Subject: Driverless tote carrier for our warehouse range

Hello,

Our customers still push totes between packing benches and conveyor stations by hand. We want to offer them a driverless indoor carrier that fetches and delivers totes without anybody touching them. We expect to build 200 a year, as a mid-priced product.

It carries 600 x 400 mm totes lengthwise, and 400 x 300 mm boxes with the 400 side across, up to 100 kg. It drives up to a station nose first and passes the load over its front end. Station rollers are at 740 mm, give or take 5. A transfer should take no more than 4 seconds. Some totes hold electronics, so static must drain to the floor.

Aisles are tight. The footprint may be 900 x 700 mm at most, and it must turn on the spot inside a 1.1 m circle. It should travel at 1.4 m/s or more, climb 3% ramps laden, and stop within a metre once braking begins, even if the power fails. Floors are smooth, dry concrete. Empty, it must stay under 150 kg for our service hoists.

It has to work an eight-hour shift and charge itself from the 1.2 kW inductive plates already in our customers' floors. People walk around it all day, so it must suit EN ISO 3691-4, with protection to IP20. Staff must be able to push it aside when it is stopped or flat.

We have our own sheet-metal, welding, machining, painting and electrical assembly departments. Regular suppliers do castings, plastics in most processes, rubber, printed parts, circuit boards, and standard drive and conveyor components.

Please send us a design we can build.

Regards,
Head of Product, Warehouse Equipment

The designer's answer:

**A deck that may not sink**

Stations at 740 mm, give or take 5, and the 1.1 m turning circle shape the base more than the payload does.

For turning I put two driven wheels at mid-length and steer by their difference in speed. The farthest points are then the deck's rounded corners, 480 mm from the centre, so it sweeps 0.96 m. With the axle 250 mm toward one end, the far corner would be √(296² + 640²) = 705 mm out and sweep 1.41 m, which is too much.

Two wheels and four castors make six contacts, so something must give. If the payload rode on the drive springs, at 11.2 N/mm per wheel, 981 N would sink the deck by 44 mm. So the body stands on four castors fixed to the chassis, and each drive wheel is sprung down on its own rocker. The deck height then doesn't depend on the load. The price is that the payload adds nothing to the wheels' grip.

**Grip from two springs**

I allow 110 kg empty, but a first sum of the pieces comes nearer 124 kg, so I size for 224 kg laden. The rocker pivots 120 mm behind the axle, and the spring acts 72 mm behind the pivot. A spring of 31 N/mm, 71 mm free and 55 mm fitted, gives about 495 N. At the wheel that is 495 × 72/120 = 297 N, and the unit's own weight brings it to about 350 N. Ten millimetres of wheel travel changes this by about 110 N.

A stop at 1.5 m/s² needs 224 × 1.5 = 336 N, or 168 N a wheel. The pivot is 60 mm high, so half the braking force is added to the wheel load in a forward stop and taken off in reverse. Ignoring rolling resistance, the friction needed is 168/434 = 0.39 forward and 168/266 = 0.63 in reverse. Reverse is the weak direction. I put the pivot behind the axle because the robot travels forward at speed.

Climbing 3% while accelerating at 0.6 m/s² takes about 240 N with 1.8% rolling resistance, or 8.4 N m a wheel. Braking takes 11.8. A 400 W, 1.1 N m servo motor through a 15:1 planetary gearbox gives 1.1 × 15 × 0.94 = 15.5 N m, and the gearbox allows a 40 N m peak. At 1.6 m/s the 140 mm wheel turns at 218 rpm and the motor at 3,270, under its 3,500.

The gearbox shaft should carry torque only. Two 6005 bearings in a housing on the rocker take the wheel load. The wheel's middle is 16 mm outside the outer bearing and the bearings are 17 mm apart, so 460 N at the wheel puts about 890 N on the outer one. A loose, greased spline joins the gearbox.

The rockers are milled from 25 mm aluminium plate, because bores and pilot must line up and 200 pairs don't repay a casting pattern. Their bushes run on 25 mm pins screwed into stub axles, which are reamed in line after the chassis is welded. That sets toe and camber without adjusters.

**Plates below, tubes above**

The chassis floor and walls are 4 mm laser-cut steel, with a 3 mm bridge on top. Tenons and slots set the plates together for welding. A cast base would need patterns and much machining. The battery slides between the two long walls, low down and on the centreline, and is unplugged at the rear.

Above it the deck needs a stand 400 mm tall. I choose a welded tower of 30 x 30 x 2 square tube. A folded box would be stiff too, but it would close the two ends from which I want to reach the electronics. Two aluminium plates hang on the tower, power at the rear and control at the front, with the units clipped on standard rails.

**Taking a tote over the front edge**

A single belt bed would need tracking and tensioning on a very short run. Powered rollers don't. Nine 50 mm rollers at 78 mm pitch keep at least three under a 300 mm box once it is aboard. One motor roller in the middle drives the other eight through ribbed belts, which saves eight motors and their cards. Holding 100 kg in a 1.5 m/s² stop takes 150 N × 0.025 m = 3.8 N m, against a 7 N m brake in the roller. Under a 600 mm tote the first belt on either side passes about half of that. A 300 mm box at the rear asks all of it from one belt, which is to be tested.

A tote travels about 716 mm from the front edge to its stop, 2.4 s at 0.3 m/s. At the rear it meets four rubber buffers on a 20 mm square beam. Its 4.5 J press them in by 6.5 mm with 1.4 kN, and the beam sees about 60 MPa in the full bar and 90 MPa at a buffer's hole. The front plate's edge is at 733 mm and rises inward at 15 degrees, to lead up a tote from a station at 735 mm. Polyethylene guides leave 440 mm at the mouth and 414 mm inside.

**Skin, people and wires**

At 200 a year most large covers are vacuum-formed ABS, since injection tools this size would not pay. Hollow tools give a clean outside face and ask for 1.2 degrees of draft. The control panel has too many bosses and angles to form, so it is printed in nylon. It is bonded in by a narrow lap, so a 300 N blow on its stop button goes through a collar and a steel stay into the tower.

One safety laser scanner looks out of a slot round the front, with a field of 265 degrees. There are three stop buttons, one on each side and one at the rear. A stop ramps the drives down, then removes torque and drops the spring brakes. A release button frees the brakes at standstill or with the robot switched off, so it can be pushed with a flat battery.

A 48 V, 30 Ah battery feeds the drives through a fuse, an isolator and two contactors. A converter makes 24 V for the rest. The receiver coil lies ahead of the floor pan under an aluminium shield, clear of the steel chassis. Each motor's three leads are tied on the motor and again beside the pivot, and flex in a 50 mm radius loop between.

**Building and opening it**

The chassis is welded, reamed and painted. The drive units are pinned in. Each spring is slipped in free and loaded by running one M8 screw home from below. Castors, charger, battery and tower follow, then the electronics, the lower shell, the skirts and the scanner. The deck is built on a bench and lowered on. Its two leads plug in under the tray, and the upper covers go on last. With the front upper cover, scanner and skirts off, the battery and drive units come out while shell and deck stay in place.

**Against the email**

- Footprint: met, 780 x 624 mm of 900 x 700. Turning circle: met, 0.96 m of 1.1.
- Load sizes: met, 414 mm between the guides for 400, and 716 mm of length for 600. Payload: met at the castors with the load centred across the deck. The worst case is a 100 kg, 300 mm box at the rear stop while braking in reverse. The rear pair then carries nearly all that the drive wheels don't: (2,197 − 2 × 266)/2 = 830 N each, against 981 N rated. A load about 50 mm off centre uses up that margin, so how far loads may lie off centre is to be asked. The front plate's lip, which briefly bears half a laden tote, is to be tested.
- Transfer height: 740 mm nominal, met for a level station. From 735 mm or onto 745 mm a laden tote must climb 5 mm, which isn't shown: the push it needs is to be worked out against the rollers' grip, then tested. Transfer time: met by calculation, 2.4 s plus 0.6 s for starting and stopping at 0.5 m/s², of 4 s.
- Speed: met, 1.6 m/s, or the 1.4 m/s asked on sites with ramps.
- Stopping: 0.85 m by calculation on the level. On power failure the brakes give 2 × 150 N, so 1.34 m/s² and 0.96 m, which is close. Down a 3% ramp with the power gone, 1.6 m/s would miss it: (300 − 66)/224 = 1.04 m/s² without counting on rolling resistance, or 1.22 m. So on sites with ramps the top speed is set to 1.4 m/s, which takes 1.4²/(2 × 1.04) = 0.94 m. Neither power-off stop is safely met, with under a tenth to spare on a nominal brake torque and an unweighed robot, so a stronger motor brake is to be sized. All of this is to be tested laden, above all in reverse and down a ramp, where a controlled stop needs a friction of 0.45 forward. In reverse the same stop would need 0.63 on the level and 0.81 down the ramp. Polyurethane can't be counted on for 0.81, so the safety controller holds reversing to 0.3 m/s and the drives ramp it down at 0.5 m/s², which takes 0.09 m and a friction of 0.29 down the ramp.
- Ramp: torque is met. The grip it needs, a friction of about 0.41, is to be tested.
- Mass: met, 110 kg planned and about 124 kg summed, under 150, to be weighed.
- Eight hours: to be tested. 1,440 Wh allows 180 W on average, and computer, lights and sensors take about 84 W of it. Rolling laden at 1.6 m/s adds 40 × 1.6 = 64 W before losses, so a shift's driving and charging are to be worked out first.
- Charging: the coil and charge unit are rated 1.2 kW; to be tested on the floor plates.
- Static: antistatic rollers, bare screw seats and conductive castors make the path; resistance to be measured.
- IP20: met at the sides, missed from below. The vents are 12 mm wide at most, as one of 15 mm would let a 12.5 mm ball through. The underside is open at wheels and castors, so the motors, battery, charge unit, sounder and scanner are bought to IP20 or better, and the coil is potted. The other electrics stand above the bridge, 208 − 24 = 184 mm up from the underside, where no finger reaches, but a 12.5 mm ball can pass the bridge's open windows, grommets and fan duct. These need guards before release.
- EN ISO 3691-4: missed at the rear, and otherwise to be assessed. The scanner doesn't cover the rear, so reversing or turning on the spot among people falls short. It needs a second safety scanner there: its room beside the battery, its slot in the covers and its field are to be worked out.
- Pushing by hand: met by the brake release only as long as the standby supply that feeds it holds charge. With that flat too it is missed, so the brakes need a hand lever or a 24 V service socket. The force to push is to be measured.
- Cost: not costed.

There are three more weak spots, and the last two lie outside the email. With a heavy 300 mm box against the rear stop, I estimate that the front castors begin to lift in a reverse stop of about 1.5 m/s², which leaves no margin. The limits on reversing cover this too: they leave a stop of 0.5 m/s², and if the power fails, the brakes' 1.34 m/s² lasts only 0.3/1.34 = 0.22 s. That is to be tested with such a box. The 75 mm castors will struggle laden over a 10 mm sill, so you need to tell us of any on the routes. And the closed rear means loads pass over the front only.

The model that follows doesn't have the rear scanner, the bridge's guards, the stronger motor brakes or the lever or socket to free them, and can't be released without these.

design.py (build123d, millimetres) builds the pieces and their assembly, and ends with product, the parts list, where each made piece names the folder of its shop programs. Its other words: bodies: what moves as one, the first standing still; joins: how the copies of a body hold; joints: a tree, each at 0 in the pose drawn; stops: copies that meet at the end of a range; couples: gears, screws, belts and cables; rolls: how it runs on the floor; springs: their two ends; cables: drawn only; order: each copy with the way it comes from, and how far; show: about six seconds of the product at work; along: threaded on before the wire is fixed; carries: the load of its use; yearly: how many are made in a year; spec: the ratings, loads, sizes and flows of such a product; drives: what moves each axis; tools: tool points with their payload. Part 1 of 5:

FILE: design.py
"""Box-carrying mobile robot: a differential-drive base, a tower of electronics and a powered roller deck. The front is at -y."""

import math
from functools import cache
from itertools import pairwise

from build123d import *


SIDES = (1, -1)
CLEAR = {3: 3.4, 4: 4.5, 5: 5.5, 6: 6.6, 8: 9}  # clearance holes, ISO 273
SINK = {4: 9.2, 5: 11.4}  # countersinks for ISO 10642
CLINCH = {4: (5.4, 7.9, 2), 5: (6.4, 8.7, 2), 6: (8.7, 11, 4)}  # self-clinching nuts: hole, body, height
CLINCH_HOLE = {d: nut[0] for d, nut in CLINCH.items()}
UP, DOWN = (Align.CENTER, Align.CENTER, Align.MIN), (Align.CENTER, Align.CENTER, Align.MAX)

# The plan: straight sides, round corners and crowned ends. Each cover stands in from it by its "inset".
HALF_W, HALF_L, CORNER_R, CROWN_R = 312, 390, 175, 800
CORNER_X, CROWN_Y = HALF_W - CORNER_R, HALF_L - CROWN_R
CORNER_Y = CROWN_Y + math.sqrt((CROWN_R - CORNER_R) ** 2 - CORNER_X**2)
WALL, SEAM = 3, 1  # formed covers: wall, and the gap at a seam
EDGE_BREAK = 0.3  # on the cut edges of floor pan, deck tray, front plate and backstop that a hand meets; it is not drawn
DRAFT = 1.2  # degrees on the upright faces of the covers
SLOPE = math.tan(math.radians(DRAFT))

# Skirt
SKIRT_Z, SHOULDER_Z, LEDGE_Z = 24, 139, 155
SHOULDER_R, LEDGE_R, LEDGE_INSET, LEDGE_EDGE = 20, 5, 8, 26
NOTCH_W, NOTCH_Z, NOTCH_R, NOTCH_Y = 112, 120, 5, -278  # round the scanner
VENT_PITCH, VENTS, VENT_R = 32, 11, 1.6
VENT_MIDDLE, VENT_END, VENT_TIP = (117, 82, 12), (112, 92, 10), 4.5  # top, bottom and width of the middle vent and the last
ARCH_FOOT, ARCH_TOP, ARCH_Z, ARCH_R, ARCH_LAP = 178, 120, 56, 25, 14
BLOCK_X, BLOCK_Y, BLOCK_Z, BLOCK_T = (70, 140), 345, 76, 12

# Liner of the scanner slot, and the light strip over it
LINER_EDGE, LINER_FOOT, LINER_TOP, LINER_LEAN, LINER_R = 11, 24, 196, 15, 14  # it slides out under the light strip
NOSE_Y, NOSE_ANGLE, NOSE_R, FLANK_R = -287, 36, 80, 150
LINER_SCREW_Y, LINER_SCREW_Z, FLANK_SCREW_ANGLE = 26, 181, 10  # under the light strip
LINER_TAB, LINER_PLAY = (16, 30, 9), 0.25  # width, foot, and leg below the hole
LIGHT_Z, LIGHT_W, LIGHT_LIP, LIGHT_GAP = 198, 11, 8, 118

# Lower shell and control fascia
SHELL_INSET, SHELL_Z, SEAM_Z, SHELL_R, SHELL_EDGE = 15, 217, 357, 5, 54
PASS_X, PASS_Y, PASS_R = 286.5, (166, 206), 6  # notches that pass the cover tabs
FASCIA_W, FASCIA_Z, FASCIA_R, FASCIA_LAP, FASCIA_BACK = 330, 252, 10, 12, 320
PANEL_Y, PANEL_Z, PANEL_TILT, POD_W, WING_ANGLE = 372, 257, 12, 132, 9
DISPLAY_V, DISPLAY_BEZEL, DISPLAY_BODY, SCREEN = 52, (118, 80, 3), (106, 70, 26), (102, 64)
CLAMP_PITCH, CLAMP_DRAW = 60, 1  # screws behind the display, and the gap under its clamp that lets them draw it tight
PANEL_HOLE, STOP_HOLE = 22.3, 16.2  # IEC 60947-5-1
KEY_RECESS, KEY_RECESS_R = {PANEL_HOLE: (3.2, 24.1), STOP_HOLE: (1.7, 17.9)}, 0.5  # IEC 60947-5-1, for devices that are twisted: width, and size over hole and recess
NIB_PLAY, NIB_L = 0.2, 2.5  # the nib of a key switch or stop button stands in that recess, with play all round
BUTTON_HIGH, BUTTON_OUTER, BUTTON_LOW = (29, 76), (68, 55), (39, 26)  # across a wing and up it
# A blow of 300 N on the stop button goes through a collar, a lug and a steel stay into the tower's post, and not through the fascia's bond
STAY_Z, STAY_W, STAY_START, STAY_ANGLE, STAY_PITCH, STAY_KNEE = 307, 18, (161, 328), -50, 15, 80
COLLAR, FASCIA_LUG, HEAT_INSERT = (42, 34, 15), (14, 14), (6, 8)  # outside, bore and depth; width and height; insert M5: outside and length

# Upper covers: one arc in elevation
UPPER_INSET, UPPER_Z, UPPER_TOP, UPPER_R, UPPER_LEAN = 18, 359, 606, 1750, 2
ARC_INSET = UPPER_INSET + UPPER_R * math.cos(math.radians(UPPER_LEAN))
ARC_Z = UPPER_Z - UPPER_R * math.sin(math.radians(UPPER_LEAN))
ROOF_INSET, ROOF_T = UPPER_INSET + WALL + 2 * SEAM, 1.5  # behind the rear cover's rim, a roof closes the fascia's recess against fingers
SIDE_SEAM, COVER_SCREW_Y, COVER_SCREW_Z = 180, 190, (418, 580)
STRIP = (398, 24, 4)
INSERT_HALF, INSERT_Z, INSERT_CROWN, INSERT_CORNER = 250, 432, 640, 135
INSERT_LAP, INSERT_BACK = 6, WALL + 0.2  # it laps behind the cover, on acrylic tape
SCOOP_Y, SCOOP_Z, SCOOP_R = 612, 656, 320

# Chassis
PLATE, PAN_Z, PAN_INSET, PAN_FRONT, WELL_X, MOTOR_PIT = 4, 24, 10, (-176, -162), 186, (120, 84)  # the pan ends short of the coil
FLOOR = PAN_Z + PLATE
SPINE_X, SPINE_END, SPINE_HIGH, LOW_TOP, TAIL_TOP = 96, 360, -190, 148, 104
MOTOR_WINDOW, LIGHTENING_D, LIGHTENING_AT, WING_HOLE = (88, 150), 70, (-108, 125), (146, 142, 50)
WING_Y, FRONT_WING_X, FRONT_WING_HIGH, REAR_WING_X, CHEEK_X, CHEEK_Y = 166, 280, 135, 262, 174, 66
TENON_L, TENON_SHORT, SLOT_PLAY = 20, 0.5, 0.2  # the plates are set together by tenons and slots for welding
SPINE_TENON_Y, WING_TENON_X, CHEEK_TENON_Y, TENON_Z = (-120, 120, 280), (118, 230), 116, (60, 170)
BRIDGE_Z, BRIDGE_T, BRIDGE_INSET = 205, 3, 27
BRIDGE_TOP = BRIDGE_Z + BRIDGE_T
BRIDGE_WINDOWS = [(0, 235, 150, 80), (0, 85, 150, 80), (170, 240, 100, 100), (-170, 240, 100, 100)]
GROMMET_HOLE, GROMMET_BORE = 40, 32
BRIDGE_GROMMETS = [(147, 116), (-147, 116), (0, -110), (55, -115), (48, 310), (-48, 310)]
FAN_AT, IMU_AT, IMU_SIZE, IMU_PITCH = (170, -40), (-170, -40), (44, 44, 20), 30
SOUNDER_AT, SOUNDER, SOUNDER_PITCH, SOUNDER_PORT = (165, -115), (50, 32), (0, 36), 20
COIL_Y, COIL_FACE, COIL_PITCH, COIL_H = -290, 150, (110, 110), 36
SHIELD, SHIELD_T, SHIELD_PORT, SHIELD_PITCH = (208, 164), 3, (0, 50, 24), 100
NOSE_Z = PAN_Z + COIL_H + SHIELD_T  # all steel near the coil lies above its shield
LUG, LUG_HOLE, LUG_TENON = (26, 24, 6), 14, 12
CHARGER_Y, CHARGER, CHARGER_PITCH = -104, (160, 110, 55), (130, 80)
BATTERY_Y, BATTERY, BATTERY_LEDGE, BATTERY_RAIL, BATTERY_RAIL_X = (45, 325), (180, 158), (30, 114), (20, 270), 65
STRAP_Z, STRAP_W, STRAP_PITCH = 128, 36, 120
SCANNER_Y, SCANNER_Z, SCANNER, SCANNER_H, SCANNER_PITCH, SCANNER_PORT_Z = -337, 124, (101, 101, 37), 80, (56, 36), 20
HANGER_W, HANGER_BACK, HANGER_FOOT, HANGER_ROOF, HANGER_PITCH, HANGER_PORT, HANGER_WAIST = 76, -280, 84, (114, 86), (96, 24), (46, 14), 100
HANGER_SCREW_Y = -311

# Castors: twin wheels of 75, all four on the chassis. Their treads conduct, and earth the robot
CASTOR_X, CASTOR_Y, CASTOR_H, CASTOR_HOLE = 174, 262, 100, 136
CASTOR_D, CASTOR_W, CASTOR_GAP, CASTOR_TRAIL = 75, 42, 7, 25
CASTOR_PLATE, CASTOR_PITCH, CASTOR_SEAT_T, SEAT_WAIST = (80, 66, 3), (60, 46), 8, (20, 12)

# Drive units. Along the axle
WHEEL_D, WHEEL_W, WHEEL_X, HUB_D, TREAD_CROWN = 140, 50, 271, 124, 0.6
AXLE_Z, ROCKER_X, RATIO = WHEEL_D / 2, 236, 15
# The body stands on its castors. A spring under each rocker's arm presses the wheel down: 495 N x 72 / 120 and the unit's weight are 350 N at the floor.
ROCKER_T, ROCKER_HUB, ROCKER_BOSS, ROCKER_END, ROCKER_BLEND, ROCKER_CHAMFER, ARM_Z, ARM_H = 25, 46, 27, 214, 12, 0.5, 113, 30
PIVOT_Y, PIVOT_Z, SWING = 120, 60, 4.8  # 4.8 degrees are 10 mm at the wheel
ARM_X = ROCKER_X - ROCKER_T / 2
SPRING_Y, SPRING_D, SPRING_WIRE, SPRING_COILS, SPRING_FREE = 192, 32, 4.5, 6.5, 71  # 31 N/mm
SPRING_SEAT, SPRING_SOCKET, SPRING_SCREW_L, SPRING_PIN = (3, 22.5, 16), (8.2, 12), 40, (8, 20, 15)  # flange, spigot and height; bore and depth; pin and its depth
SPRING_Z = PAN_Z + SPRING_SCREW_L - SPRING_SOCKET[1] + SPRING_SEAT[0]  # the free spring stands in under the raised arm, and the screw, run home, loads it
SPRING_L = ARM_Z - SPRING_SEAT[0] - SPRING_Z
GEAR_SPIGOT, GEAR_PCD, MOTOR_SHAFT, MOTOR_KEY = 40, 52, 14, 5  # planetary gearbox, size 60; key DIN 6885
SPLINE, SPLINE_HUB = (13, 16, 3.5), (13.2, 16.2, 3.6)  # ISO 14, 6 x 13 x 16, greased; the hub's play takes up 0.05 of offset
GEAR_D, GEAR_L, GEAR_ADAPTER, GEAR_SHAFT_L, GEAR_SINK_D, GEAR_SINK = 60, 83, 24, 35, 9.5, 13
MOTOR_SQUARE, MOTOR_SPIGOT, MOTOR_PCD, MOTOR_L, MOTOR_FLANGE, BRAKE_L, ENCODER_L = 60, 50, 70, 84, 7, 29, 11  # servo flange 60
MOTOR_FACE = -ROCKER_T - GEAR_L
PILOT_D, PILOT_DEPTH, CARRIER_D, CARRIER_T, CARRIER_PCD, CARRIER_NOSE, CARRIER_L = 66, 4, 92, 8, 78, 58, 36
WHEEL_BEARING, BEARING_GAP, SEAL = (25, 47, 12), 5, (32, 42, 7)  # bearing 6005, seal DIN 3760
SHOULDER_D, SEAL_LEAD = 29, 20  # the bearing needs an abutment of 28.2, and the seal's lip a lead-in from 29.2 or less at 15 to 25 degrees
BEARING_END = 2 * WHEEL_BEARING[2] + BEARING_GAP - PILOT_DEPTH
FLANGE_D, FLANGE_Z, FLANGE_T, HUB_PCD, HUB_PILOT, HUB_WEB, HUB_BORE = 64, 37, 8, 48, 30, 8, 108
SHAFT_END, SPLINE_END, SHAFT_RELIEF, CLIP_GROOVE = -18, 12, 20, (23.9, 1.3)  # groove DIN 471
HUB_FACE = FLANGE_Z + FLANGE_T - (WHEEL_X - ROCKER_X)  # from the wheel's middle
STUB_D, STUB_END, STUB_SPIGOT, STUB_BORE = 36, 188, 20, (20, 32)
PIN_D, PIN_GRIP, PIN_HEAD, PIN_THREAD, BUSH, SLEEVE_D, SLEEVE_COLLAR = 25, 72, (36, 10), (12, 20), (28, 21, 35, 1.5), 38, 44
PIVOT_X = STUB_END + PIN_GRIP / 2
SLEEVE_HALF, SLEEVE_TIGHT = PIN_GRIP / 2 - BUSH[3] - 0.2, 0.06
BUFFER_Y, BUFFER_D, BUFFER_H, BUFFER_BRACKET = SPRING_Y, 25, 10, (40, 44, 6)  # short and hard: it keeps the gearbox of a hanging wheel off the pan
TILT = math.radians(SWING)
ARM_TAPER = (ROCKER_END - PIVOT_Y - ROCKER_BOSS) * math.tan(TILT)  # the arm's top meets the buffer flat
BUFFER_Z = PIVOT_Z + (ARM_Z + ARM_H - PIVOT_Z) * math.cos(TILT) + ROCKER_BOSS * math.sin(TILT) + BUFFER_H
GATE_X, GATE_TOP = 206, 150  # the arm passes this notch in the rear wing, whose sill stops its drop
GATE_Z = PIVOT_Z + (ARM_Z - PIVOT_Z) / math.cos(TILT) - (WING_Y + PLATE - PIVOT_Y) * math.tan(TILT)

# Tower
TUBE, TUBE_WALL, TUBE_R, POST_X, POST_Y, TOWER_TOP = 30, 2, 3, 235, 156, 610.5
RAIL_L, POST_L, TIE_L = 2 * POST_X + TUBE, TOWER_TOP - BRIDGE_TOP - 2 * TUBE, 2 * POST_Y - TUBE
TIE_Z = (300, TOWER_TOP - TUBE / 2)
FOOT_SCREW_X, FOOT_ACCESS, DECK_SCREW_X, PLATE_SCREW_X = (-125, -55, 55, 125), 15, 190, 165
RIVET_NUTS = {5: (7, 10, 1, 13, 5.5), 8: (11, 16, 1.5, 18, 8)}  # body, head, its thickness, length, thread
TAB_W, TAB_T, TAB_FOOT, TAB_LEG, TAB_HOLE = 20, 5, 50, 30, 19
LACING_BAR, LACING_PITCH, LACING_HOLES, LACING_Y = (480, 20), 30, 13, (100, -115, 0)  # two on the lower ties, one under the upper

# Electronics (on a plate: across, and height above the floor). All units face the end covers and clip on rails
LIGHT_SHEET, PLATE_W, PLATE_LIP = 2, 410, 14
PLATE_Y = POST_Y + TUBE / 2 + RIVET_NUTS[5][2] + LIGHT_SHEET
PLATE_SCREW_Z = (BRIDGE_TOP + TUBE / 2, TOWER_TOP - TUBE / 2)
PLATE_SPAN = (BRIDGE_TOP + 3, TOWER_TOP - 3)
DIN_Z, DIN_L, DIN_SCREWS, DIN_H = (285, 425), 380, (-160, 0, 160), 7.5  # top-hat rail 35 x 7.5, EN 60715
DRIVE_X, DRIVE, COMPUTER = (110, -110), (130, 84, 46), (190, 130, 62)
BOARD_AT, BOARD, BOARD_PITCH, BOARD_T, STANDOFF_H, STANDOFF_HOLE = (122, 535), (150, 100), (140, 90), 1.6, 8, 4.2
CHARGE_FUSE_X, FUSE_X, CONVERTER_FUSE_X, ISOLATOR_X, CONTACTOR_X, RESISTOR_X, DRIVE_FUSES_X = -170, 170, -130, 126, (76, 26), -16, -72
RADIO_X, CONVERTER_X, STANDBY_X, SAFETY_X = -165, -90, -10, 100
END_BRACKET = (6, 45, 32)  # they keep the heavy units from sliding along their rails
POWER_GROMMETS = [(-150, 352), (-60, 352), (60, 352), (150, 352), (-110, 545), (110, 545)]
CONTROL_GROMMETS = [(-175, 332), (-125, 332), (125, 332), (175, 332), (-125, 545), (-70, 545)]
CAMERA_Z, CAMERA, CAMERA_ARM, CAMERA_PITCH, CAMERA_FOOT_Z = 560, (90, 25, 25), 112.5, 45, 570
# The lenses lie 6 behind the dark insert and 8 from a baffle, which leaves them 45 degrees or more to each side; the second is the projector's
LENS_X, BAFFLE_X, BAFFLE_T, BAFFLE_SQUEEZE = (-30, -12, 20, 33), (-21, 4), 2, 0.5
PLUG = (14, 10, 10)

# Push-in cable ties, and where their holes are cut
PUSH_HOLE, PUSH_FOOT, PUSH_STRAP, PUSH_BARB = 6.5, (12, 5), (4.8, 1.3), (0.5, 3)  # foot: width and height; strap: width and thickness; barb: catch and length
BRIDGE_TIES, CHEEK_TIE, PLATE_TIES = [(-225, -100), (55, -25), (0, -205)], (95, 135), [(-70, 495), (186, 385), (186, 465)]
CHANNEL_TIES, TRAY_TIES = [(-300, 682), (-110, 626), (90, 626), (230, 626)], [(160, -240), (-150, -240), (30, -240)]

# Deck
DECK_HALF_W, DECK_HALF_L, DECK_Z, DECK_TOP, DECK_CORNER, DECK_EDGE = 296, 390, 609, 777, 20, 5
LANE, GUIDE_TIP, GUIDE_T, GUIDE_FLARE, GUIDE_Z, GUIDE_TOP, GUIDE_R = 220, 17, 30, 68, 746, 793, 5  # 440 at the mouth and 414 between the guides: a Euro tote 600 x 400
WEB_X = LANE + GUIDE_TIP
GUIDE_SCREW_Y, GUIDE_SCREW_Z = (-311, -104, 104, 311), 756
BEAM_Y, BEAM_WINDOW, BEAM_FLOOR = (275, -358), (24, 16), 13  # a tote that is home covers the rear beam by 51, and clears the front one by 84
RECESS_OUTER, RECESS_INNER, RECESS_DEEP, RECESS_SHALLOW, RECESS_Z = 198, 168, 21, 5, (648, 678)
STOP_Z, HOUSING_SCREW, HOUSING_PORT, TOWER_NOTCH = 736, (255, 318), (250, 348, 22), (254, 175)
STEEL_SHEET, CHANNEL_L, CHANNEL_LIP = 3, 740, 268
CHANNEL_WINDOWS, CHANNEL_WINDOW, CHANNEL_WINDOW_Z = (-236, -60, 60, 236), (70, 34, 12), 655
CROSS_Y, CROSS_W, CROSS_H, CROSS_TAB, CROSS_SCREW_Z = (-315, -POST_Y, POST_Y, 315), 48, 22, (30, 50), (634, 652)
TRAY, TRAY_SCREW_X = (436, 770), (-210, -135, 0, 135, 210)
TRAY_HOLES, TRAY_HOLE_D = [(24, CROSS_Y[0]), (58, -366)], 3  # to each side, under the deck's nose
ENTRY_AT, ENTRY_PCD, ENTRY_LEADS = (70, -240), 22, (6, 4, 3, 3, 4, 3, 3)  # one lead in the middle and six round it
TRAY_Z = TOWER_TOP + RIVET_NUTS[8][2]  # on the heads of the rivet nuts
TRAY_TOP = TRAY_Z + LIGHT_SHEET
END_HALF, BACKSTOP_TOP, BACKSTOP_L, BACKSTOP_DROP = 219, 775, 56, 45
FRONT_TOP, FRONT_LIP, FRONT_RAMP = 733, 18, 15  # the lip leads a tote up from a station at 735, and closes the first roller's nip to under 4
FRONT_EARS, FRONT_RELIEF = ((619, 639), (676, 699)), 3.5  # the reliefs are wide and round-ended
FRONT_EAR_DROP, FRONT_EAR_GAP = 16, 3.5  # the upper ear dips under the first roller
# 100 kg at 0.3 m/s press the four buffers and their beam in by 6.5 with 1.4 kN, 60 MPa in the beam
STOP_BEAM, STOP_BEAM_AT, BUMPER_X, BUMPER, BEAM_PLAY = 20, (356, 753), (-170, -60, 60, 170), (20, 20), 0.5
EAR_L, EAR_SCREW_Y, EAR_EDGE, EAR_RELIEF = 46, 358, 14, 2
EAR_SCREW_Z = {1: (642, 712), -1: (629, 677)}
ROLLERS, ROLLER_PITCH, ROLLER_Y, ROLLER_Z, DRIVEN = 9, 78, -351, 715, 4
ROLLER_D, ROLLER_WALL, ROLLER_HALF, ROLLER_HEAD = 50, 1.5, 233, 14
AXLE_D, AXLE_HALF, AXLE_THREAD, AXLE_HOLE = 14, WEB_X - 0.1, (8, 18), 8.4  # tapped at its ends, so that a roller lifts out by itself
MOTOR_AXLE_D, MOTOR_SHELL_END, AXLE_AF, AXLE_TIP, AXLE_PORT = 19, 230, 11, 248, 22  # the motor roller's lead leaves by a hexagon
PULLEY_D, PULLEY_L, RIB_PITCH, RIB_ANGLE, RIB_DEPTH, RIB_TIP = 43, 19, 2.34, 40, 2.2, 0.4  # ribbed belts PJ, ISO 9982
RIBS, BELT_BACK, FIRST_GROOVE = 3, 1.4, 2
GROOVES = [FIRST_GROOVE + k * RIB_PITCH for k in range(2 * RIBS + 1)]  # from the roller's end; the middle one stays empty
GUARD_T, GUARD_H, GUARD_GAP, GUARD_SCREW_Z = 20, 37, 0.5, (703, 717)  # inside each belt
TORQUE_PLATE, TORQUE_PITCH = (80, 22), (60, 0)
STOP_WINDOW = (24, 20, 4)  # in the web, round the stop button's sleeved tabs
CARD_AT, CARD, CARD_PITCH = (-156, 715), (56, 50, 22), (40, 0)
DECK_BOARD_AT, DECK_BOARD, DECK_BOARD_PITCH = (-40, -240), (120, 80), (110, 70)  # under the closed tray, behind the front cover
BOARD_PLUGS = {
    "supply": (-50, 39), "computer": (-26, 39), "safety": (2, 39), "deck": (40, 39), "radio": (34, 8), "left logic": (48, 8), "right logic": (62, 8), "reserve": (-64, -10),
    "right brake": (-56, -41), "left brake": (-42, -41), "fan": (-28, -41), "light": (-11, -41), "release": (8, -41), "start": (22, -41), "sounder": (36, -41), "bus": (52, -41),
}
DECK_BOARD_PLUGS = {"supply": (32, 29), "safety": (-34, 30), "card": (30, -29), "right stop": (49, 0), "left stop": (-47, 10), "cell 1": (-12, 30), "cell 2": (-34, -30), "cell 3": (3, 30), "cell 4": (-14, -30)}


# ---------------------------------------------------------------- sketches and features that several pieces share


def grid(pitch, at=(0, 0)):
    """The corners of a rectangle of holes."""
    return sorted({(at[0] + a * pitch[0] / 2, at[1] + b * pitch[1] / 2) for a in SIDES for b in SIDES})


def circle(pcd, count, start=0):
    return [(pcd / 2 * math.cos(a), pcd / 2 * math.sin(a)) for a in (math.radians(start + 360 * k / count) for k in range(count))]


def drill(plane, points, d, depth):
    """Holes that go from the plane into the piece."""
    with Locations(plane):
        with Locations(*points):
            Cylinder(d / 2, depth, align=DOWN, mode=Mode.SUBTRACT)


def countersink(plane, points, d, depth):
    with Locations(plane):
        with Locations(*points):
            CounterSinkHole(CLEAR[d] / 2, SINK[d] / 2, depth, 90)


def block(xs, ys, zs, mode=Mode.ADD):
    with Locations((min(xs), min(ys), min(zs))):
        Box(abs(xs[1] - xs[0]), abs(ys[1] - ys[0]), abs(zs[1] - zs[0]), align=Align.MIN, mode=mode)


def rod(d, z0, z1, mode=Mode.ADD):
    with Locations((0, 0, (z0 + z1) / 2)):
        Cylinder(d / 2, abs(z1 - z0), mode=mode)


def plan(inset, z=0):
    reach = (CROWN_R - inset) / (CROWN_R - CORNER_R)
    x, y = CORNER_X * reach, CROWN_Y + (CORNER_Y - CROWN_Y) * reach
    with BuildSketch(Plane.XY.offset(z)) as outline:
        with BuildLine():
            for s in SIDES:
                side = s * (HALF_W - inset)
                Line((side, -s * CORNER_Y), (side, s * CORNER_Y))
                RadiusArc((side, s * CORNER_Y), (s * x, s * y), inset - CORNER_R)
                RadiusArc((s * x, s * y), (-s * x, s * y), inset - CROWN_R)
                RadiusArc((-s * x, s * y), (-side, s * CORNER_Y), inset - CORNER_R)
        make_face()
    return outline.sketch


def round_the_plan(section):
    """A section (x: from the plan's side, y: height) carried all round the plan."""
    turn = math.degrees(math.atan2(CORNER_Y - CROWN_Y, CORNER_X))
    face = (Plane.XZ.offset(-CORNER_Y) * Pos(HALF_W, 0) * section).face()
    corner, crown = Axis((CORNER_X, CORNER_Y, 0), (0, 0, 1)), Axis((0, CROWN_Y, 0), (0, 0, 1))
    with BuildPart() as band:
        extrude(face, amount=2 * CORNER_Y, dir=(0, -1, 0))
        revolve(face, corner, turn)
        revolve(face.rotate(corner, turn), crown, 180 - 2 * turn)
        revolve(face.rotate(corner, turn).rotate(crown, 180 - 2 * turn), Axis((-CORNER_X, CORNER_Y, 0), (0, 0, 1)), turn)
        add(band.part.rotate(Axis.Z, 180))
    return band.part


def bent(plane, line, t, r=None):
    """The section of a bent sheet. The line is its outside and turns left; r is the inner radius."""
    r = r or t
    ways = [(Vector(b) - Vector(a)).normalized() for a, b in pairwise(line)]
    normals = [Vector(-w.Y, w.X) for w in ways]
    mitres = [(m + n) / (1 + m.dot(n)) for m, n in pairwise(normals)]
    with BuildSketch(plane) as section:
        with BuildLine():
            for depth in (0, t):
                here = Vector(line[0]) + normals[0] * depth
                for corner, mitre, (m, n) in zip(line[1:], mitres, pairwise(normals)):
                    centre, radius = Vector(corner) + mitre * (r + t), r + t - depth
                    Line(here, centre - m * radius)
                    ThreePointArc(centre - m * radius, centre - mitre.normalized() * radius, here := centre - n * radius)
                Line(here, Vector(line[-1]) + normals[-1] * depth)
            for end, normal in ((line[0], normals[0]), (line[-1], normals[-1])):
                Line(end, Vector(end) + normal * t)
        make_face()
    return section.sketch


def chamfered(corners):
    """(diameter, z) or (diameter, z, chamfer) round a closed half section -> (radius, z)."""
    points, out = [Vector(c[0] / 2, c[1]) for c in corners], []
    for k, (corner, p) in enumerate(zip(corners, points)):
        near = (points[k - 1], points[(k + 1) % len(points)])
        out += [p + (q - p).normalized() * corner[2] for q in near] if len(corner) > 2 else [p]
    return [(p.X, p.Y) for p in out]


def turned(corners):
    with BuildSketch(Plane.XZ) as section:
        with BuildLine():
            Polyline(*chamfered(corners), close=True)
        make_face()
    return section.sketch


def hexagon(af, z=0):
    with BuildSketch(Plane.XY.offset(z)) as section:
        RegularPolygon(af / 2, 6, major_radius=False)
    return section.sketch


def underside(z=0):
    """A plane that faces down: its y is the piece's -y."""
    return Plane((0, 0, z), (1, 0, 0), (0, 0, -1))


def at(origin, z_dir, x_dir=None):
    return Plane(origin=origin, z_dir=z_dir, x_dir=x_dir).location


def rear(s):
    """No turn for the rear or the right side, half a turn for the other."""
    return Rot(0, 0, 90 - 90 * s)


# ---------------------------------------------------------------- covers


@cache
def skirt_body(wall=0, low=SKIRT_Z):
    shoulder = (SHOULDER_Z - SKIRT_Z) * SLOPE
    lean = math.atan2(LEDGE_INSET - shoulder, LEDGE_Z - SHOULDER_Z)
    knee = SHOULDER_Z - wall * math.tan(lean / 2)
    rows = [(wall + (z - SKIRT_Z) * SLOPE, z) for z in (low, knee)] + [(LEDGE_INSET + wall * (1 - math.sin(lean)) / math.cos(lean), LEDGE_Z - wall)]
    with BuildPart() as body:
        loft([plan(*row) for row in rows], ruled=True)
        fillet(body.edges().filter_by_position(Axis.Z, knee - 0.1, knee + 0.1), SHOULDER_R - wall)
        fillet(body.faces().sort_by(Axis.Z)[-1].edges(), LEDGE_R - wall)
    return body.part


def skirt_side(s):
    """The outside of the skirt's flat side: x along the robot, y up from the rim."""
    return Plane(origin=(s * HALF_W, 0, SKIRT_Z), x_dir=(0, s, 0), z_dir=(s, 0, SLOPE))


def vents():
    with BuildSketch() as slots:
        for k in range(-(VENTS // 2), VENTS // 2 + 1):
            top, bottom, width = (m + (e - m) * abs(k) / (VENTS // 2) for m, e in zip(VENT_MIDDLE, VENT_END))
            with Locations((k * VENT_PITCH, -SKIRT_Z)):
                Polygon((-VENT_TIP / 2, bottom), (VENT_TIP / 2, bottom), (width / 2, top), (-width / 2, top), align=None)
        fillet(slots.vertices(), VENT_R)
    return slots.sketch


def arch():
    rise = ARCH_Z - SKIRT_Z
    with BuildSketch() as opening:
        foot = ARCH_FOOT + (ARCH_FOOT - ARCH_TOP) / 2
        Polygon((-foot, -rise / 2), (foot, -rise / 2), (ARCH_TOP, rise), (-ARCH_TOP, rise), align=None)
        fillet(opening.vertices().group_by(Axis.Y)[-1], ARCH_R)
    return opening.sketch


def notch(width, z, r, y):
    """A notch with round corners, open at the top, on a plane across the robot."""
    with BuildSketch(Plane.XZ.offset(-y)) as section:
        with Locations((0, z + 100)):
            RectangleRounded(width, 200, r)
    return section.sketch


def skirt(end):
    with BuildPart() as half:
        add(skirt_body())
        add(skirt_body(WALL, SKIRT_Z - 5), mode=Mode.SUBTRACT)
        extrude(plan(LEDGE_EDGE, LEDGE_Z - 10), amount=20, mode=Mode.SUBTRACT)
        block((-400, 400), (end * SEAM / 2, end * 400), (0, 200), Mode.INTERSECT)
        for s in SIDES:
            for opening in (vents(), arch()):
                extrude(skirt_side(s) * opening, amount=10, dir=(s, 0, 0), both=True, mode=Mode.SUBTRACT)
        if end < 0:
            extrude(notch(NOTCH_W, NOTCH_Z, NOTCH_R, -HALF_L), amount=50, both=True, mode=Mode.SUBTRACT)
    return half.part


def make_front_skirt():
    return skirt(-1)


def make_rear_skirt():
    return skirt(1)


def make_arch_insert():
    with BuildPart() as insert:
        with BuildSketch():
            RectangleRounded(2 * (ARCH_FOOT + ARCH_LAP), ARCH_Z - SKIRT_Z + ARCH_LAP, 3, align=(Align.CENTER, Align.MIN))
        extrude(amount=WALL)
    return insert.part


def make_skirt_block():
    """Bonded inside an end of the skirt; it slides into a notch in the spine's end."""
    with BuildPart() as piece:
        with BuildSketch() as outline:
            add(plan(WALL + (BLOCK_Z + BLOCK_T - SKIRT_Z) * SLOPE))
            with Locations((BLOCK_X[0], BLOCK_Y)):
                Rectangle(BLOCK_X[1] - BLOCK_X[0], HALF_L, align=Align.MIN, mode=Mode.INTERSECT)
            fillet(outline.vertices().group_by(Axis.Y)[0], 5)
        extrude(amount=BLOCK_T / 2, both=True)
    return piece.part


def liner_core(inset, z):
    """The plan of what stands in the scanner slot: its nose leaves the scanner a field of 265 degrees."""
    angle, more = math.radians(NOSE_ANGLE), inset - LINER_FOOT
    tip, side = NOSE_Y + more / math.cos(angle), HALF_W - inset
    flank = tip + side * math.tan(angle)
    with BuildSketch() as outline:
        add(plan(inset))
        Polygon((0, tip), (2 * side, 2 * flank - tip), (2 * side, 500), (-2 * side, 500), (-2 * side, 2 * flank - tip), align=None, mode=Mode.INTERSECT)
        fillet(outline.vertices().filter_by_position(Axis.Y, flank - 1, flank + 1), FLANK_R - more)
        fillet(outline.vertices().sort_by(Axis.Y)[0], NOSE_R - more)
    return Pos(0, 0, z) * outline.sketch


@cache
def liner_body(wall=0):
    lean, floor = math.radians(LINER_LEAN), LEDGE_Z + WALL
    inset = lambda z: LINER_FOOT + wall / math.cos(lean) + (z - floor) * math.tan(lean)
    low, high = floor - wall, LINER_TOP + 19 + wall
    with BuildPart() as body:
        loft([liner_core(inset(z), z) for z in (low, high)], ruled=True)
        block((-340, 340), (-420, 420), (low - 10, low))
        fillet(body.faces().filter_by(Plane.XY).sort_by(Axis.Z)[1].inner_wires()[0].edges(), LINER_R + wall)
    return body.part


def on_liner(s, end):
    """A screw's place on the liner, z out of its face and x down it. The front ones sit on the round of the flank."""
    lean, nose, turn = math.radians(LINER_LEAN), math.radians(NOSE_ANGLE), math.radians(FLANK_SCREW_ANGLE if end < 0 else 0)
    side, r = HALF_W - LINER_FOOT, FLANK_R - (LINER_SCREW_Z - LEDGE_Z - WALL) * math.tan(lean)
    y = LINER_SCREW_Y if end > 0 else NOSE_Y + side * math.tan(nose) + FLANK_R * math.tan(math.pi / 4 - nose / 2)
    out, up = Vector(s * math.cos(turn), -math.sin(turn)), Vector(0, 0, 1)
    return at(Vector(s * (side - FLANK_R), y, LINER_SCREW_Z) + out * r, out * math.cos(lean) + up * math.sin(lean), out * math.sin(lean) - up * math.cos(lean))


def liner(end):
    with BuildPart() as half:
        add(liner_body())
        add(liner_body(WALL), mode=Mode.SUBTRACT)
        extrude(plan(LINER_EDGE, LEDGE_Z - 1), amount=LINER_TOP - LEDGE_Z + 1, mode=Mode.INTERSECT)
        block((-400, 400), (end * SEAM / 2, end * 400), (0, 300), Mode.INTERSECT)
        with Locations(*[on_liner(s, end) for s in SIDES]):
            Cylinder(CLEAR[5] / 2, 10, mode=Mode.SUBTRACT)
        if end < 0:
            extrude(scanner_bay(), amount=300, mode=Mode.SUBTRACT)
    return half.part


def scanner_bay(width=NOTCH_W, r=6):
    with BuildSketch() as bay:
        with Locations((0, NOTCH_Y - 60)):
            RectangleRounded(width, 120, r)
    return bay.sketch


def make_front_liner():
    return liner(-1)


def make_rear_liner():
    return liner(1)


def make_light_strip():
    """Opal LED profile, sold by length. Its lip is bonded inside the lower shell's rim."""
    outer, lip, shoulder = -SHELL_INSET, -SHELL_INSET - WALL - 0.05, SHELL_Z - 0.2
    with BuildSketch() as section:
        Polygon((outer, LIGHT_Z), (outer, shoulder), (lip, shoulder), (lip - LIGHT_LIP * SLOPE, SHELL_Z + LIGHT_LIP), (outer - LIGHT_W, SHELL_Z + LIGHT_LIP), (outer - LIGHT_W, LIGHT_Z), align=None)
        fillet(section.vertices().group_by(Axis.Y)[0], 2)
    with BuildPart() as strip:
        add(round_the_plan(section.sketch))
        block((-LIGHT_GAP / 2, LIGHT_GAP / 2), (-400, -300), (150, 250), Mode.SUBTRACT)
    return strip.part


@cache
def shell_body(wall=0, low=SHELL_Z):
    with BuildPart() as body:
        loft([plan(SHELL_INSET + wall + (z - SHELL_Z) * SLOPE, z) for z in (low, SEAM_Z - wall)], ruled=True)
        if wall < SHELL_R:
            fillet(body.edges().group_by(Axis.Z)[-1], SHELL_R - wall)
    return body.part


def shell_opening():
    with BuildSketch() as opening:
        add(plan(SHELL_EDGE))
        with Locations(*[(0, s * sum(PASS_Y) / 2) for s in SIDES]):
            RectangleRounded(2 * PASS_X, PASS_Y[1] - PASS_Y[0], PASS_R)
    return opening.sketch


SHELL_SCREWS = grid((2 * (POST_X + TUBE / 2 + TAB_HOLE), 2 * POST_Y))


def make_lower_shell():
    with BuildPart() as shell:
        add(shell_body())
        add(shell_body(WALL, SHELL_Z - 5), mode=Mode.SUBTRACT)
        extrude(Pos(0, 0, SEAM_Z) * shell_opening(), amount=10, both=True, mode=Mode.SUBTRACT)
        extrude(notch(FASCIA_W, FASCIA_Z, FASCIA_R, HALF_L), amount=90, both=True, mode=Mode.SUBTRACT)
        drill(Plane.XY.offset(SEAM_Z), SHELL_SCREWS, CLEAR[5], WALL)
    return shell.part


# The fascia's face leans back; its two wings fall away from the display. x runs to the right as an operator sees it.
POD = Location(Plane(origin=(0, PANEL_Y, PANEL_Z), x_dir=(-1, 0, 0), z_dir=(0, 1, 0))) * Rot(-PANEL_TILT, 0, 0)


def wing(s, spot):
    return POD * Pos(s * POD_W / 2, 0, 0) * Rot(0, s * WING_ANGLE, 0) * Pos(s * spot[0], spot[1], 0)


REAR_STOP, POWER_BUTTON, KEY_SWITCH = wing(1, BUTTON_OUTER), wing(-1, BUTTON_OUTER), wing(-1, BUTTON_LOW)
BUTTONS = [wing(1, BUTTON_HIGH), wing(1, BUTTON_LOW), wing(-1, BUTTON_HIGH), POWER_BUTTON]  # reset, brake release, start, power
DISPLAY = POD * Pos(0, DISPLAY_V, 0)


def behind_panel(depth):
    """All that lies more than this depth behind the fascia's face."""
    angle = math.radians(WING_ANGLE)
    knee = POD_W / 2 - depth * math.tan(angle / 2)
    edge = -depth - (200 - knee) * math.tan(angle)
    with BuildPart() as room:
        with BuildSketch(Plane.XZ):
            Polygon((-200, -100), (200, -100), (200, edge), (knee, -depth), (-knee, -depth), (-200, edge), align=None)
        extrude(amount=150, both=True)
    return POD * room.part


def along_stay(run):
    return STAY_START[0] + run * math.cos(math.radians(STAY_ANGLE)), STAY_START[1] + run * math.sin(math.radians(STAY_ANGLE))


STAY_SCREWS = [along_stay(0), along_stay(STAY_PITCH), (POST_X, POST_Y + TUBE / 2 + TAB_HOLE)]  # two in the fascia's lug, one in a tab of the post


def make_fascia_stay():
    knee = along_stay(STAY_KNEE)
    with BuildPart() as stay:
        with BuildSketch():
            for end in (STAY_SCREWS[0], STAY_SCREWS[-1]):
                SlotCenterPoint((Vector(end) + Vector(knee)) / 2, end, STAY_W)
            holes(STAY_SCREWS[:-1], CLEAR[5])
            holes(STAY_SCREWS[-1:], CLEAR[6])  # with play, so that the shell places the fascia
        extrude(amount=STEEL_SHEET / 2, both=True)
    return stay.part


def key_recess(hole, play=0):
    """The outline of the recess in a panel hole, along +x; with play, that of the nib in it."""
    width, overall = KEY_RECESS[hole]
    with BuildSketch() as outline:
        RectangleRounded(overall - hole / 2 - play, width - 2 * play, KEY_RECESS_R, align=(Align.MIN, Align.CENTER))
    return outline.sketch


def make_fascia():
    width, z, r = FASCIA_W - SEAM, FASCIA_Z + SEAM / 2, FASCIA_R - SEAM / 2
    with BuildPart() as lap:  # bonded behind the shell
        extrude(notch(width + 2 * FASCIA_LAP, z - FASCIA_LAP, r + FASCIA_LAP, HALF_L), amount=HALF_L - FASCIA_BACK)
        add(shell_body(WALL + 0.1), mode=Mode.INTERSECT)
        add(shell_body(2 * WALL), mode=Mode.SUBTRACT)
        block((-200, 200), (300, 400), (SEAM_Z - 8, 500), Mode.SUBTRACT)
    with BuildPart() as recess:
        extrude(notch(width - 2 * WALL, z + WALL, r - WALL, HALF_L), amount=HALF_L - FASCIA_BACK)
        add(behind_panel(0), mode=Mode.SUBTRACT)
        extrude(plan(ROOF_INSET, SEAM_Z), amount=ROOF_T, both=True, mode=Mode.SUBTRACT)
    with BuildPart() as backing:  # a collar behind each outer device, and from it a lug for the stay
        with Locations(REAR_STOP, POWER_BUTTON):
            Cylinder(COLLAR[0] / 2, WALL + COLLAR[2], align=DOWN)
        with BuildSketch(Plane.XY.offset(STAY_Z)):
            SlotCenterPoint(along_stay(0), along_stay(STAY_PITCH), FASCIA_LUG[0])
            with Locations(along_stay(-STAY_PITCH)):
                Rectangle(2 * STAY_PITCH, FASCIA_LUG[0], rotation=STAY_ANGLE)
            mirror(about=Plane.YZ)
        extrude(amount=-FASCIA_LUG[1])
        add(behind_panel(1), mode=Mode.INTERSECT)
        with Locations(*[device * Pos(0, 0, -WALL) for device in (REAR_STOP, POWER_BUTTON)]):
            Cylinder(COLLAR[1] / 2, 2 * COLLAR[2], align=DOWN, mode=Mode.SUBTRACT)
        drill(Plane.XY.offset(STAY_Z), [(s * x, y) for s in SIDES for x, y in STAY_SCREWS[:-1]], HEAT_INSERT[0], HEAT_INSERT[1] + 2)
    with BuildPart() as fascia:
        extrude(notch(width, z, r, HALF_L), amount=HALF_L - FASCIA_BACK)
        add(shell_body(), mode=Mode.INTERSECT)
        add(behind_panel(WALL), mode=Mode.SUBTRACT)
        add(lap.part)
        add(recess.part, mode=Mode.SUBTRACT)
        with BuildPart(mode=Mode.SUBTRACT):  # no lap behind the face
            extrude(notch(width - 2 * WALL, z + WALL, r - WALL, HALF_L), amount=HALF_L - FASCIA_BACK)
            add(behind_panel(WALL), mode=Mode.INTERSECT)
        add(backing.part)
        with Locations(KEY_SWITCH, *BUTTONS):
            Cylinder(PANEL_HOLE / 2, 20, mode=Mode.SUBTRACT)
        with Locations(REAR_STOP):
            Cylinder(STOP_HOLE / 2, 20, mode=Mode.SUBTRACT)
        for device, hole in ((KEY_SWITCH, PANEL_HOLE), (REAR_STOP, STOP_HOLE)):
            extrude(device * key_recess(hole), amount=2 * WALL, both=True, mode=Mode.SUBTRACT)
        with Locations(DISPLAY):
            Box(DISPLAY_BODY[0] + 1, DISPLAY_BODY[1] + 1, 20, mode=Mode.SUBTRACT)
    return fascia.part


def upper_x(z, wall=0):
    """How far the upper covers' face lies from the plan's side, at height z."""
    return math.sqrt((UPPER_R - wall) ** 2 - (z - ARC_Z) ** 2) - ARC_INSET


@cache
def upper_body(wall=0, past=0):
    low, high, core = UPPER_Z - past, UPPER_TOP + past, 90
    with BuildSketch() as section:
        with BuildLine():
            ThreePointArc(*[(upper_x(z, wall), z) for z in (low, (low + high) / 2, high)])
            Polyline((upper_x(high, wall), high), (-core, high), (-core, low), (upper_x(low, wall), low))
        make_face()
    with BuildPart() as body:
        add(round_the_plan(section.sketch))
        extrude(plan(core, low), amount=high - low)
    return body.part


def on_cover(s, y, z, depth=0):
    """A place on a side of the upper covers: z out of the face, x along the robot."""
    lean = math.asin((z - ARC_Z) / UPPER_R)
    return at((s * (HALF_W + upper_x(z)), y, z), (s * math.cos(lean), 0, math.sin(lean)), (0, math.copysign(1, y or 1), 0)) * Pos(0, 0, -depth)


def insert_outline(lap=0):
    """The opening for the dark insert, or with a lap, which is twice as wide along the lower edge."""
    half, crown, corner = INSERT_HALF + lap, INSERT_CROWN + lap, INSERT_CORNER + lap
    x = half - corner
    drop, centre = math.sqrt((crown - corner) ** 2 - x**2), INSERT_Z + INSERT_CROWN - lap
    meet, top = (x * crown / (crown - corner), centre - drop * crown / (crown - corner)), UPPER_TOP + 20
    with BuildSketch(Plane.XZ.offset(-HALF_L)) as outline:
        with BuildLine():
            Polyline((half, centre - drop), (half, top), (-half, top), (-half, centre - drop))
            RadiusArc((-half, centre - drop), (-meet[0], meet[1]), -corner)
            RadiusArc((-meet[0], meet[1]), meet, -crown)
            RadiusArc(meet, (half, centre - drop), -corner)
        make_face()
    return outline.sketch


def make_end_cover():
    with BuildPart() as cover:
        add(upper_body())
        add(upper_body(WALL, 5), mode=Mode.SUBTRACT)
        block((-400, 400), (SIDE_SEAM + SEAM / 2, 400), (300, 700), Mode.INTERSECT)
        extrude(insert_outline(), amount=HALF_L - SIDE_SEAM, mode=Mode.SUBTRACT)
        with Locations(*[on_cover(s, COVER_SCREW_Y, z) for s in SIDES for z in COVER_SCREW_Z]):
            Cylinder(CLEAR[5] / 2, 10, mode=Mode.SUBTRACT)
    return cover.part


def scooped_body(wall=0, past=0):
    with BuildPart() as body:
        add(upper_body(INSERT_BACK + wall, past))
        with Locations((0, SCOOP_Y, SCOOP_Z)):
            Cylinder(SCOOP_R + wall, 2 * HALF_W, rotation=(0, 90, 0), mode=Mode.SUBTRACT)
    return body.part


def make_dark_insert():
    """Tinted polycarbonate that lets the depth camera's infrared through."""
    with BuildPart() as insert:
        add(scooped_body())
        add(scooped_body(WALL, 5), mode=Mode.SUBTRACT)
        extrude(insert_outline(INSERT_LAP), amount=HALF_L - SIDE_SEAM, mode=Mode.INTERSECT)
    return insert.part


SIDE_ARC = [math.asin((z - ARC_Z) / UPPER_R) for z in (UPPER_Z, UPPER_TOP)]


def make_side_cover():
    """Its lower edge lies along y, and it curves up from the x axis."""
    with BuildPart() as cover:
        with BuildSketch(Plane.YZ):
            Rectangle(2 * SIDE_SEAM - SEAM, WALL, align=(Align.CENTER, Align.MIN))
        revolve(axis=Axis((0, 0, UPPER_R), (0, -1, 0)), revolution_arc=math.degrees(SIDE_ARC[1] - SIDE_ARC[0]))
    return cover.part


def make_cover_strip():
    with BuildPart() as strip:
        with BuildSketch():
            RectangleRounded(*STRIP[:2], 3)
            with GridLocations(2 * COVER_SCREW_Y, 0, 2, 1):
                Circle(CLEAR[5] / 2, mode=Mode.SUBTRACT)
        extrude(amount=STRIP[2])
    return strip.part

def housing_body(wall=0, past=0):
    """The right-hand housing of the deck, open toward the rollers."""
    def outline(x):
        inset = wall + (x - LANE) * SLOPE
        with BuildSketch(Plane.YZ.offset(x)) as face:
            with Locations((0, (DECK_Z + DECK_TOP) / 2)):
                Rectangle(2 * (DECK_HALF_L - inset), DECK_TOP - DECK_Z - 2 * inset)
        return face.sketch

    def step(run, rise):
        return wall * math.tan(math.atan2(rise, run) / 2)

    face, along, up = DECK_HALF_W - wall, step(RECESS_OUTER - RECESS_INNER, RECESS_DEEP), step(RECESS_Z[1] - RECESS_Z[0], RECESS_DEEP - RECESS_SHALLOW)
    with BuildPart() as recess:
        with BuildSketch(Plane.XY.offset(DECK_Z - 10)):
            Polygon(*[(x, s * (y + along)) for x, y, s in ((face + RECESS_DEEP, 2 * RECESS_OUTER - RECESS_INNER, 1), (face - RECESS_DEEP, RECESS_INNER, 1), (face - RECESS_DEEP, RECESS_INNER, -1), (face + RECESS_DEEP, 2 * RECESS_OUTER - RECESS_INNER, -1))], align=None)
        extrude(amount=200, dir=(0, 0, 1))
        with BuildSketch(Plane.XZ):
            Polygon((face - RECESS_SHALLOW, DECK_Z - 20), (face - RECESS_SHALLOW, RECESS_Z[0] - up), (face - RECESS_DEEP, RECESS_Z[1] - up), (face - 2 * RECESS_DEEP, RECESS_Z[1]), (face - 2 * RECESS_DEEP, DECK_Z - 20), align=None)
        extrude(amount=300, both=True, mode=Mode.SUBTRACT)
    with BuildPart() as body:
        loft([outline(LANE - past), outline(face)], ruled=True)
        fillet(body.edges().filter_by(Axis.Z).group_by(Axis.X)[-1], DECK_CORNER - wall)
        add(recess.part, mode=Mode.SUBTRACT)
        for skin in body.faces().filter_by(lambda f: abs(f.normal_at().Z) > 0.999):
            fillet([e for e in body.edges() if e.center().X > LANE + 1 and skin.distance_to(e.center()) < 0.01], DECK_EDGE - wall)
    return body.part


def on_housing(s, top, x, y):
    """A place on the top or the underside of a housing, z out of it."""
    way = 1 if top else -1
    return at((s * x, y, (DECK_TOP if top else DECK_Z) - way * (x - LANE) * SLOPE), (s * SLOPE, 0, way))


def housing_screws(s):
    return [on_housing(s, top, HOUSING_SCREW[0], e * HOUSING_SCREW[1]) for top in (True, False) for e in SIDES]


def make_deck_housing():
    with BuildPart() as housing:
        add(housing_body())
        add(housing_body(WALL, 5), mode=Mode.SUBTRACT)
        block((LANE - 1, WEB_X + 0.2), (-400, 400), (GUIDE_Z - 0.5, GUIDE_TOP), Mode.SUBTRACT)
        block((LANE - 1, TOWER_NOTCH[0]), (-TOWER_NOTCH[1], TOWER_NOTCH[1]), (DECK_Z - 5, DECK_Z + 10), Mode.SUBTRACT)
        drill(Plane.YZ.offset(DECK_HALF_W), [(0, STOP_Z)], STOP_HOLE, 30)
        extrude(Plane.YZ.offset(DECK_HALF_W - RECESS_DEEP) * Pos(0, STOP_Z) * key_recess(STOP_HOLE), amount=2 * WALL, both=True, mode=Mode.SUBTRACT)
        with Locations(*housing_screws(1)):
            Cylinder(CLEAR[5] / 2, 10, mode=Mode.SUBTRACT)
        with Locations(*[on_housing(1, False, HOUSING_PORT[0], e * HOUSING_PORT[1]) for e in SIDES]):
            Cylinder(HOUSING_PORT[2] / 2, 10, mode=Mode.SUBTRACT)
    return housing.part


# ---------------------------------------------------------------- chassis and tower

CASTORS = grid((2 * CASTOR_X, 2 * CASTOR_Y))
COIL_SCREWS, CHARGER_SCREWS = grid(COIL_PITCH, (0, COIL_Y)), grid(CHARGER_PITCH, (0, CHARGER_Y))
SHIELD_SCREWS, STRAP_SCREWS = grid((2 * (SPINE_X - LUG_HOLE), SHIELD_PITCH), (0, COIL_Y)), grid((2 * (SPINE_X + PLATE + LUG_HOLE), 0))
FAN_PITCH, FAN_DUCT = (71.5, 71.5), 76.4  # axial fan 80
FAN_SCREWS, IMU_SCREWS = grid(FAN_PITCH, FAN_AT), grid((IMU_PITCH, 0), IMU_AT)
FOOT_SCREWS = [(x, e * POST_Y) for e in SIDES for x in FOOT_SCREW_X]
SOUNDER_SCREWS = grid(SOUNDER_PITCH, SOUNDER_AT)
HANGER_SCREWS = grid(HANGER_PITCH, (0, HANGER_SCREW_Y))
WING_ROOT, WING_MIDDLE, SEAT_MIDDLE = SPINE_X + PLATE, WING_Y + PLATE / 2, CASTOR_H + CASTOR_SEAT_T / 2
SEAT_TENON_X, SEAT_TENON_Y = (130, 185), (205, 280)
SPRINGS, WELD_NUT_HOLE = grid((2 * ARM_X, 0), (0, SPRING_Y))[::-1], 10.5  # the pilot of a weld nut, DIN 929
LYING, STANDING = (TENON_L, PLATE), (PLATE, TENON_L)


def holes(points, d):
    """Round holes in the sketch that is being drawn."""
    with Locations(*points):
        Circle(d / 2, mode=Mode.SUBTRACT)


def window(x, y, w, h, r=10):
    with Locations((x, y)):
        RectangleRounded(w, h, r, mode=Mode.SUBTRACT)


def slots(points, size):
    with Locations(*points):
        Rectangle(size[0] + SLOT_PLAY, size[1] + SLOT_PLAY, mode=Mode.SUBTRACT)


def tenons(points, turn=0, t=PLATE, length=TENON_L):
    """On a level edge of the sketch, or turned on an upright one. They stop short of the far face of a plate t thick."""
    with Locations(*points):
        Rectangle(length, 2 * (t - TENON_SHORT), rotation=turn)


def wall_slots(wing_xs):
    """For the spines, cheeks and wings, in the pan or the bridge."""
    slots([(s * (SPINE_X + PLATE / 2), y) for s in SIDES for y in SPINE_TENON_Y] + grid((2 * CHEEK_X + PLATE, 0), (0, CHEEK_TENON_Y)), STANDING)
    slots([(s * x, e * WING_MIDDLE) for s in SIDES for e, xs in zip(SIDES, wing_xs) for x in xs], LYING)


def make_floor_pan():
    with BuildPart() as pan:
        with BuildSketch():
            add(plan(PAN_INSET))
            window(0, PAN_FRONT[0] - 150, 800, 300)
            window(0, PAN_FRONT[1] - 50, 2 * SPINE_X - 12, 100)
            for s in SIDES:
                window(s * (WELL_X + 100), 0, 200, 2 * WING_Y - 12)
                window(s * (SPINE_X + PLATE / 2), 0, *MOTOR_PIT)
                holes([(s * CASTOR_X, CASTOR_Y)], CASTOR_HOLE)
            holes(SPRINGS, WELD_NUT_HOLE)
            window(0, sum(BATTERY_Y) / 2, 80, 220)
            wall_slots((WING_TENON_X, WING_TENON_X))
        extrude(amount=PLATE)
        countersink(underside(), [(x, -y) for x, y in CHARGER_SCREWS], 5, PLATE)
    return pan.part


def make_spine():
    """One of the two walls along the battery bay: x along the robot, y its height."""
    back, mouth = BATTERY_Y[1], 3
    with BuildPart() as spine:
        with BuildSketch():
            Polygon((-SPINE_END, NOSE_Z), (COIL_Y + SHIELD[1] / 2, NOSE_Z), (PAN_FRONT[0], FLOOR), (SPINE_END, FLOOR), (SPINE_END, TAIL_TOP), (back, TAIL_TOP), (back, BRIDGE_Z),
                    (SPINE_HIGH, BRIDGE_Z), (SPINE_HIGH, LOW_TOP), (-SPINE_END, LOW_TOP), align=None)
            window(0, 0, MOTOR_WINDOW[0], 2 * MOTOR_WINDOW[1], 15)
            holes([LIGHTENING_AT], LIGHTENING_D)
            holes([(PIVOT_Y, PIVOT_Z)], STUB_SPIGOT + SLOT_PLAY)
            tenons([(y, FLOOR) for y in SPINE_TENON_Y])
            tenons([(y, BRIDGE_Z) for y in SPINE_TENON_Y], t=BRIDGE_T)
            slots([(e * WING_MIDDLE, z) for e in SIDES for z in TENON_Z], STANDING)
            slots([(e * y, SEAT_MIDDLE) for e in SIDES for y in SEAT_TENON_Y], (TENON_L, CASTOR_SEAT_T))
            slots(grid((SHIELD_PITCH, 0), (COIL_Y, NOSE_Z + LUG[2] / 2)), (LUG_TENON, LUG[2]))
            slots([(back - LUG[2] / 2, STRAP_Z)], (LUG[2], LUG_TENON))
            with BuildSketch(mode=Mode.SUBTRACT):  # notches for the skirts' blocks
                low, high, root = BLOCK_Z, BLOCK_Z + BLOCK_T + 0.5, BLOCK_Y - 2
                Polygon((root, low), (SPINE_END - 2 * mouth, low), (SPINE_END, low - mouth), (SPINE_END, high + mouth), (SPINE_END - 2 * mouth, high), (root, high), align=None)
                mirror(about=Plane.YZ)
        extrude(amount=PLATE)
    return spine.part


def make_front_wing():
    with BuildPart() as plate:
        with BuildSketch():
            Polygon((WING_ROOT, FLOOR), (FRONT_WING_X, FLOOR), (FRONT_WING_X, LOW_TOP), (FRONT_WING_HIGH, LOW_TOP), (FRONT_WING_HIGH, BRIDGE_Z), (WING_ROOT, BRIDGE_Z), align=None)
            tenons([(x, FLOOR) for x in WING_TENON_X])
            tenons([(WING_TENON_X[0], BRIDGE_Z)], t=BRIDGE_T)
            tenons([(WING_ROOT, z) for z in TENON_Z], 90)
            slots([(x, SEAT_MIDDLE) for x in SEAT_TENON_X], (TENON_L, CASTOR_SEAT_T))
        extrude(amount=PLATE)
    return plate.part


def make_rear_wing():
    with BuildPart() as plate:
        with BuildSketch():
            Polygon((WING_ROOT, FLOOR), (REAR_WING_X, FLOOR), (REAR_WING_X, BRIDGE_Z), (WING_ROOT, BRIDGE_Z), align=None)
            window(GATE_X + 50, (GATE_Z + GATE_TOP) / 2, 100, GATE_TOP - GATE_Z, 3)
            holes([WING_HOLE[:2]], WING_HOLE[2])
            tenons([(x, FLOOR) for x in WING_TENON_X])
            tenons([(x, BRIDGE_Z) for x in WING_TENON_X], t=BRIDGE_T)
            tenons([(WING_ROOT, z) for z in TENON_Z], 90)
            slots([(CHEEK_X + PLATE / 2, z) for z in TENON_Z], STANDING)
            slots([(x, SEAT_MIDDLE) for x in SEAT_TENON_X], (TENON_L, CASTOR_SEAT_T))
        extrude(amount=PLATE)
    return plate.part


def make_cheek():
    """It bears the stub axle's outer end, between pan and bridge."""
    with BuildPart() as plate:
        with BuildSketch():
            Polygon((CHEEK_Y, FLOOR), (WING_Y, FLOOR), (WING_Y, BRIDGE_Z), (CHEEK_Y, BRIDGE_Z), align=None)
            holes([(PIVOT_Y, PIVOT_Z)], STUB_D + SLOT_PLAY)
            holes([CHEEK_TIE], PUSH_HOLE)
            tenons([(CHEEK_TENON_Y, FLOOR)])
            tenons([(CHEEK_TENON_Y, BRIDGE_Z)], t=BRIDGE_T)
            tenons([(WING_Y, z) for z in TENON_Z], 90)
        extrude(amount=PLATE)
    return plate.part


STUB_L, STUB_TAPPED = STUB_END - WING_ROOT, STUB_BORE[1] + PIN_THREAD[1] + 3
STUB_OUT = [(STUB_SPIGOT, TENON_SHORT - PLATE, 0.5), (STUB_SPIGOT, 0), (STUB_D, 0), (STUB_D, STUB_L, 0.5)]


def make_stub_axle():
    """Welded into spine and cheek. Both stubs are reamed in line afterwards, which sets the wheels' toe and camber."""
    with BuildPart() as stub:
        revolve(turned(STUB_OUT + [(0, STUB_L), (0, STUB_OUT[0][1])]), Axis.Z)
        drill(Plane.XY.offset(STUB_L), [(0, 0)], *STUB_BORE)
        with Locations((0, 0, STUB_L - STUB_BORE[1])):  # the drill's point
            Cone(0, STUB_BORE[0] / 2, 0.3 * STUB_BORE[0], align=DOWN, mode=Mode.SUBTRACT)
        chamfer(stub.faces().sort_by(Axis.Z)[-1].inner_wires()[0].edges(), 0.5)
        drill(Plane.XY.offset(STUB_L), [(0, 0)], PIN_THREAD[0], STUB_TAPPED)
    return stub.part


SEAT_EDGE = (CASTOR_PLATE[0] / 2 + 4, CASTOR_PLATE[1] / 2 + 4)
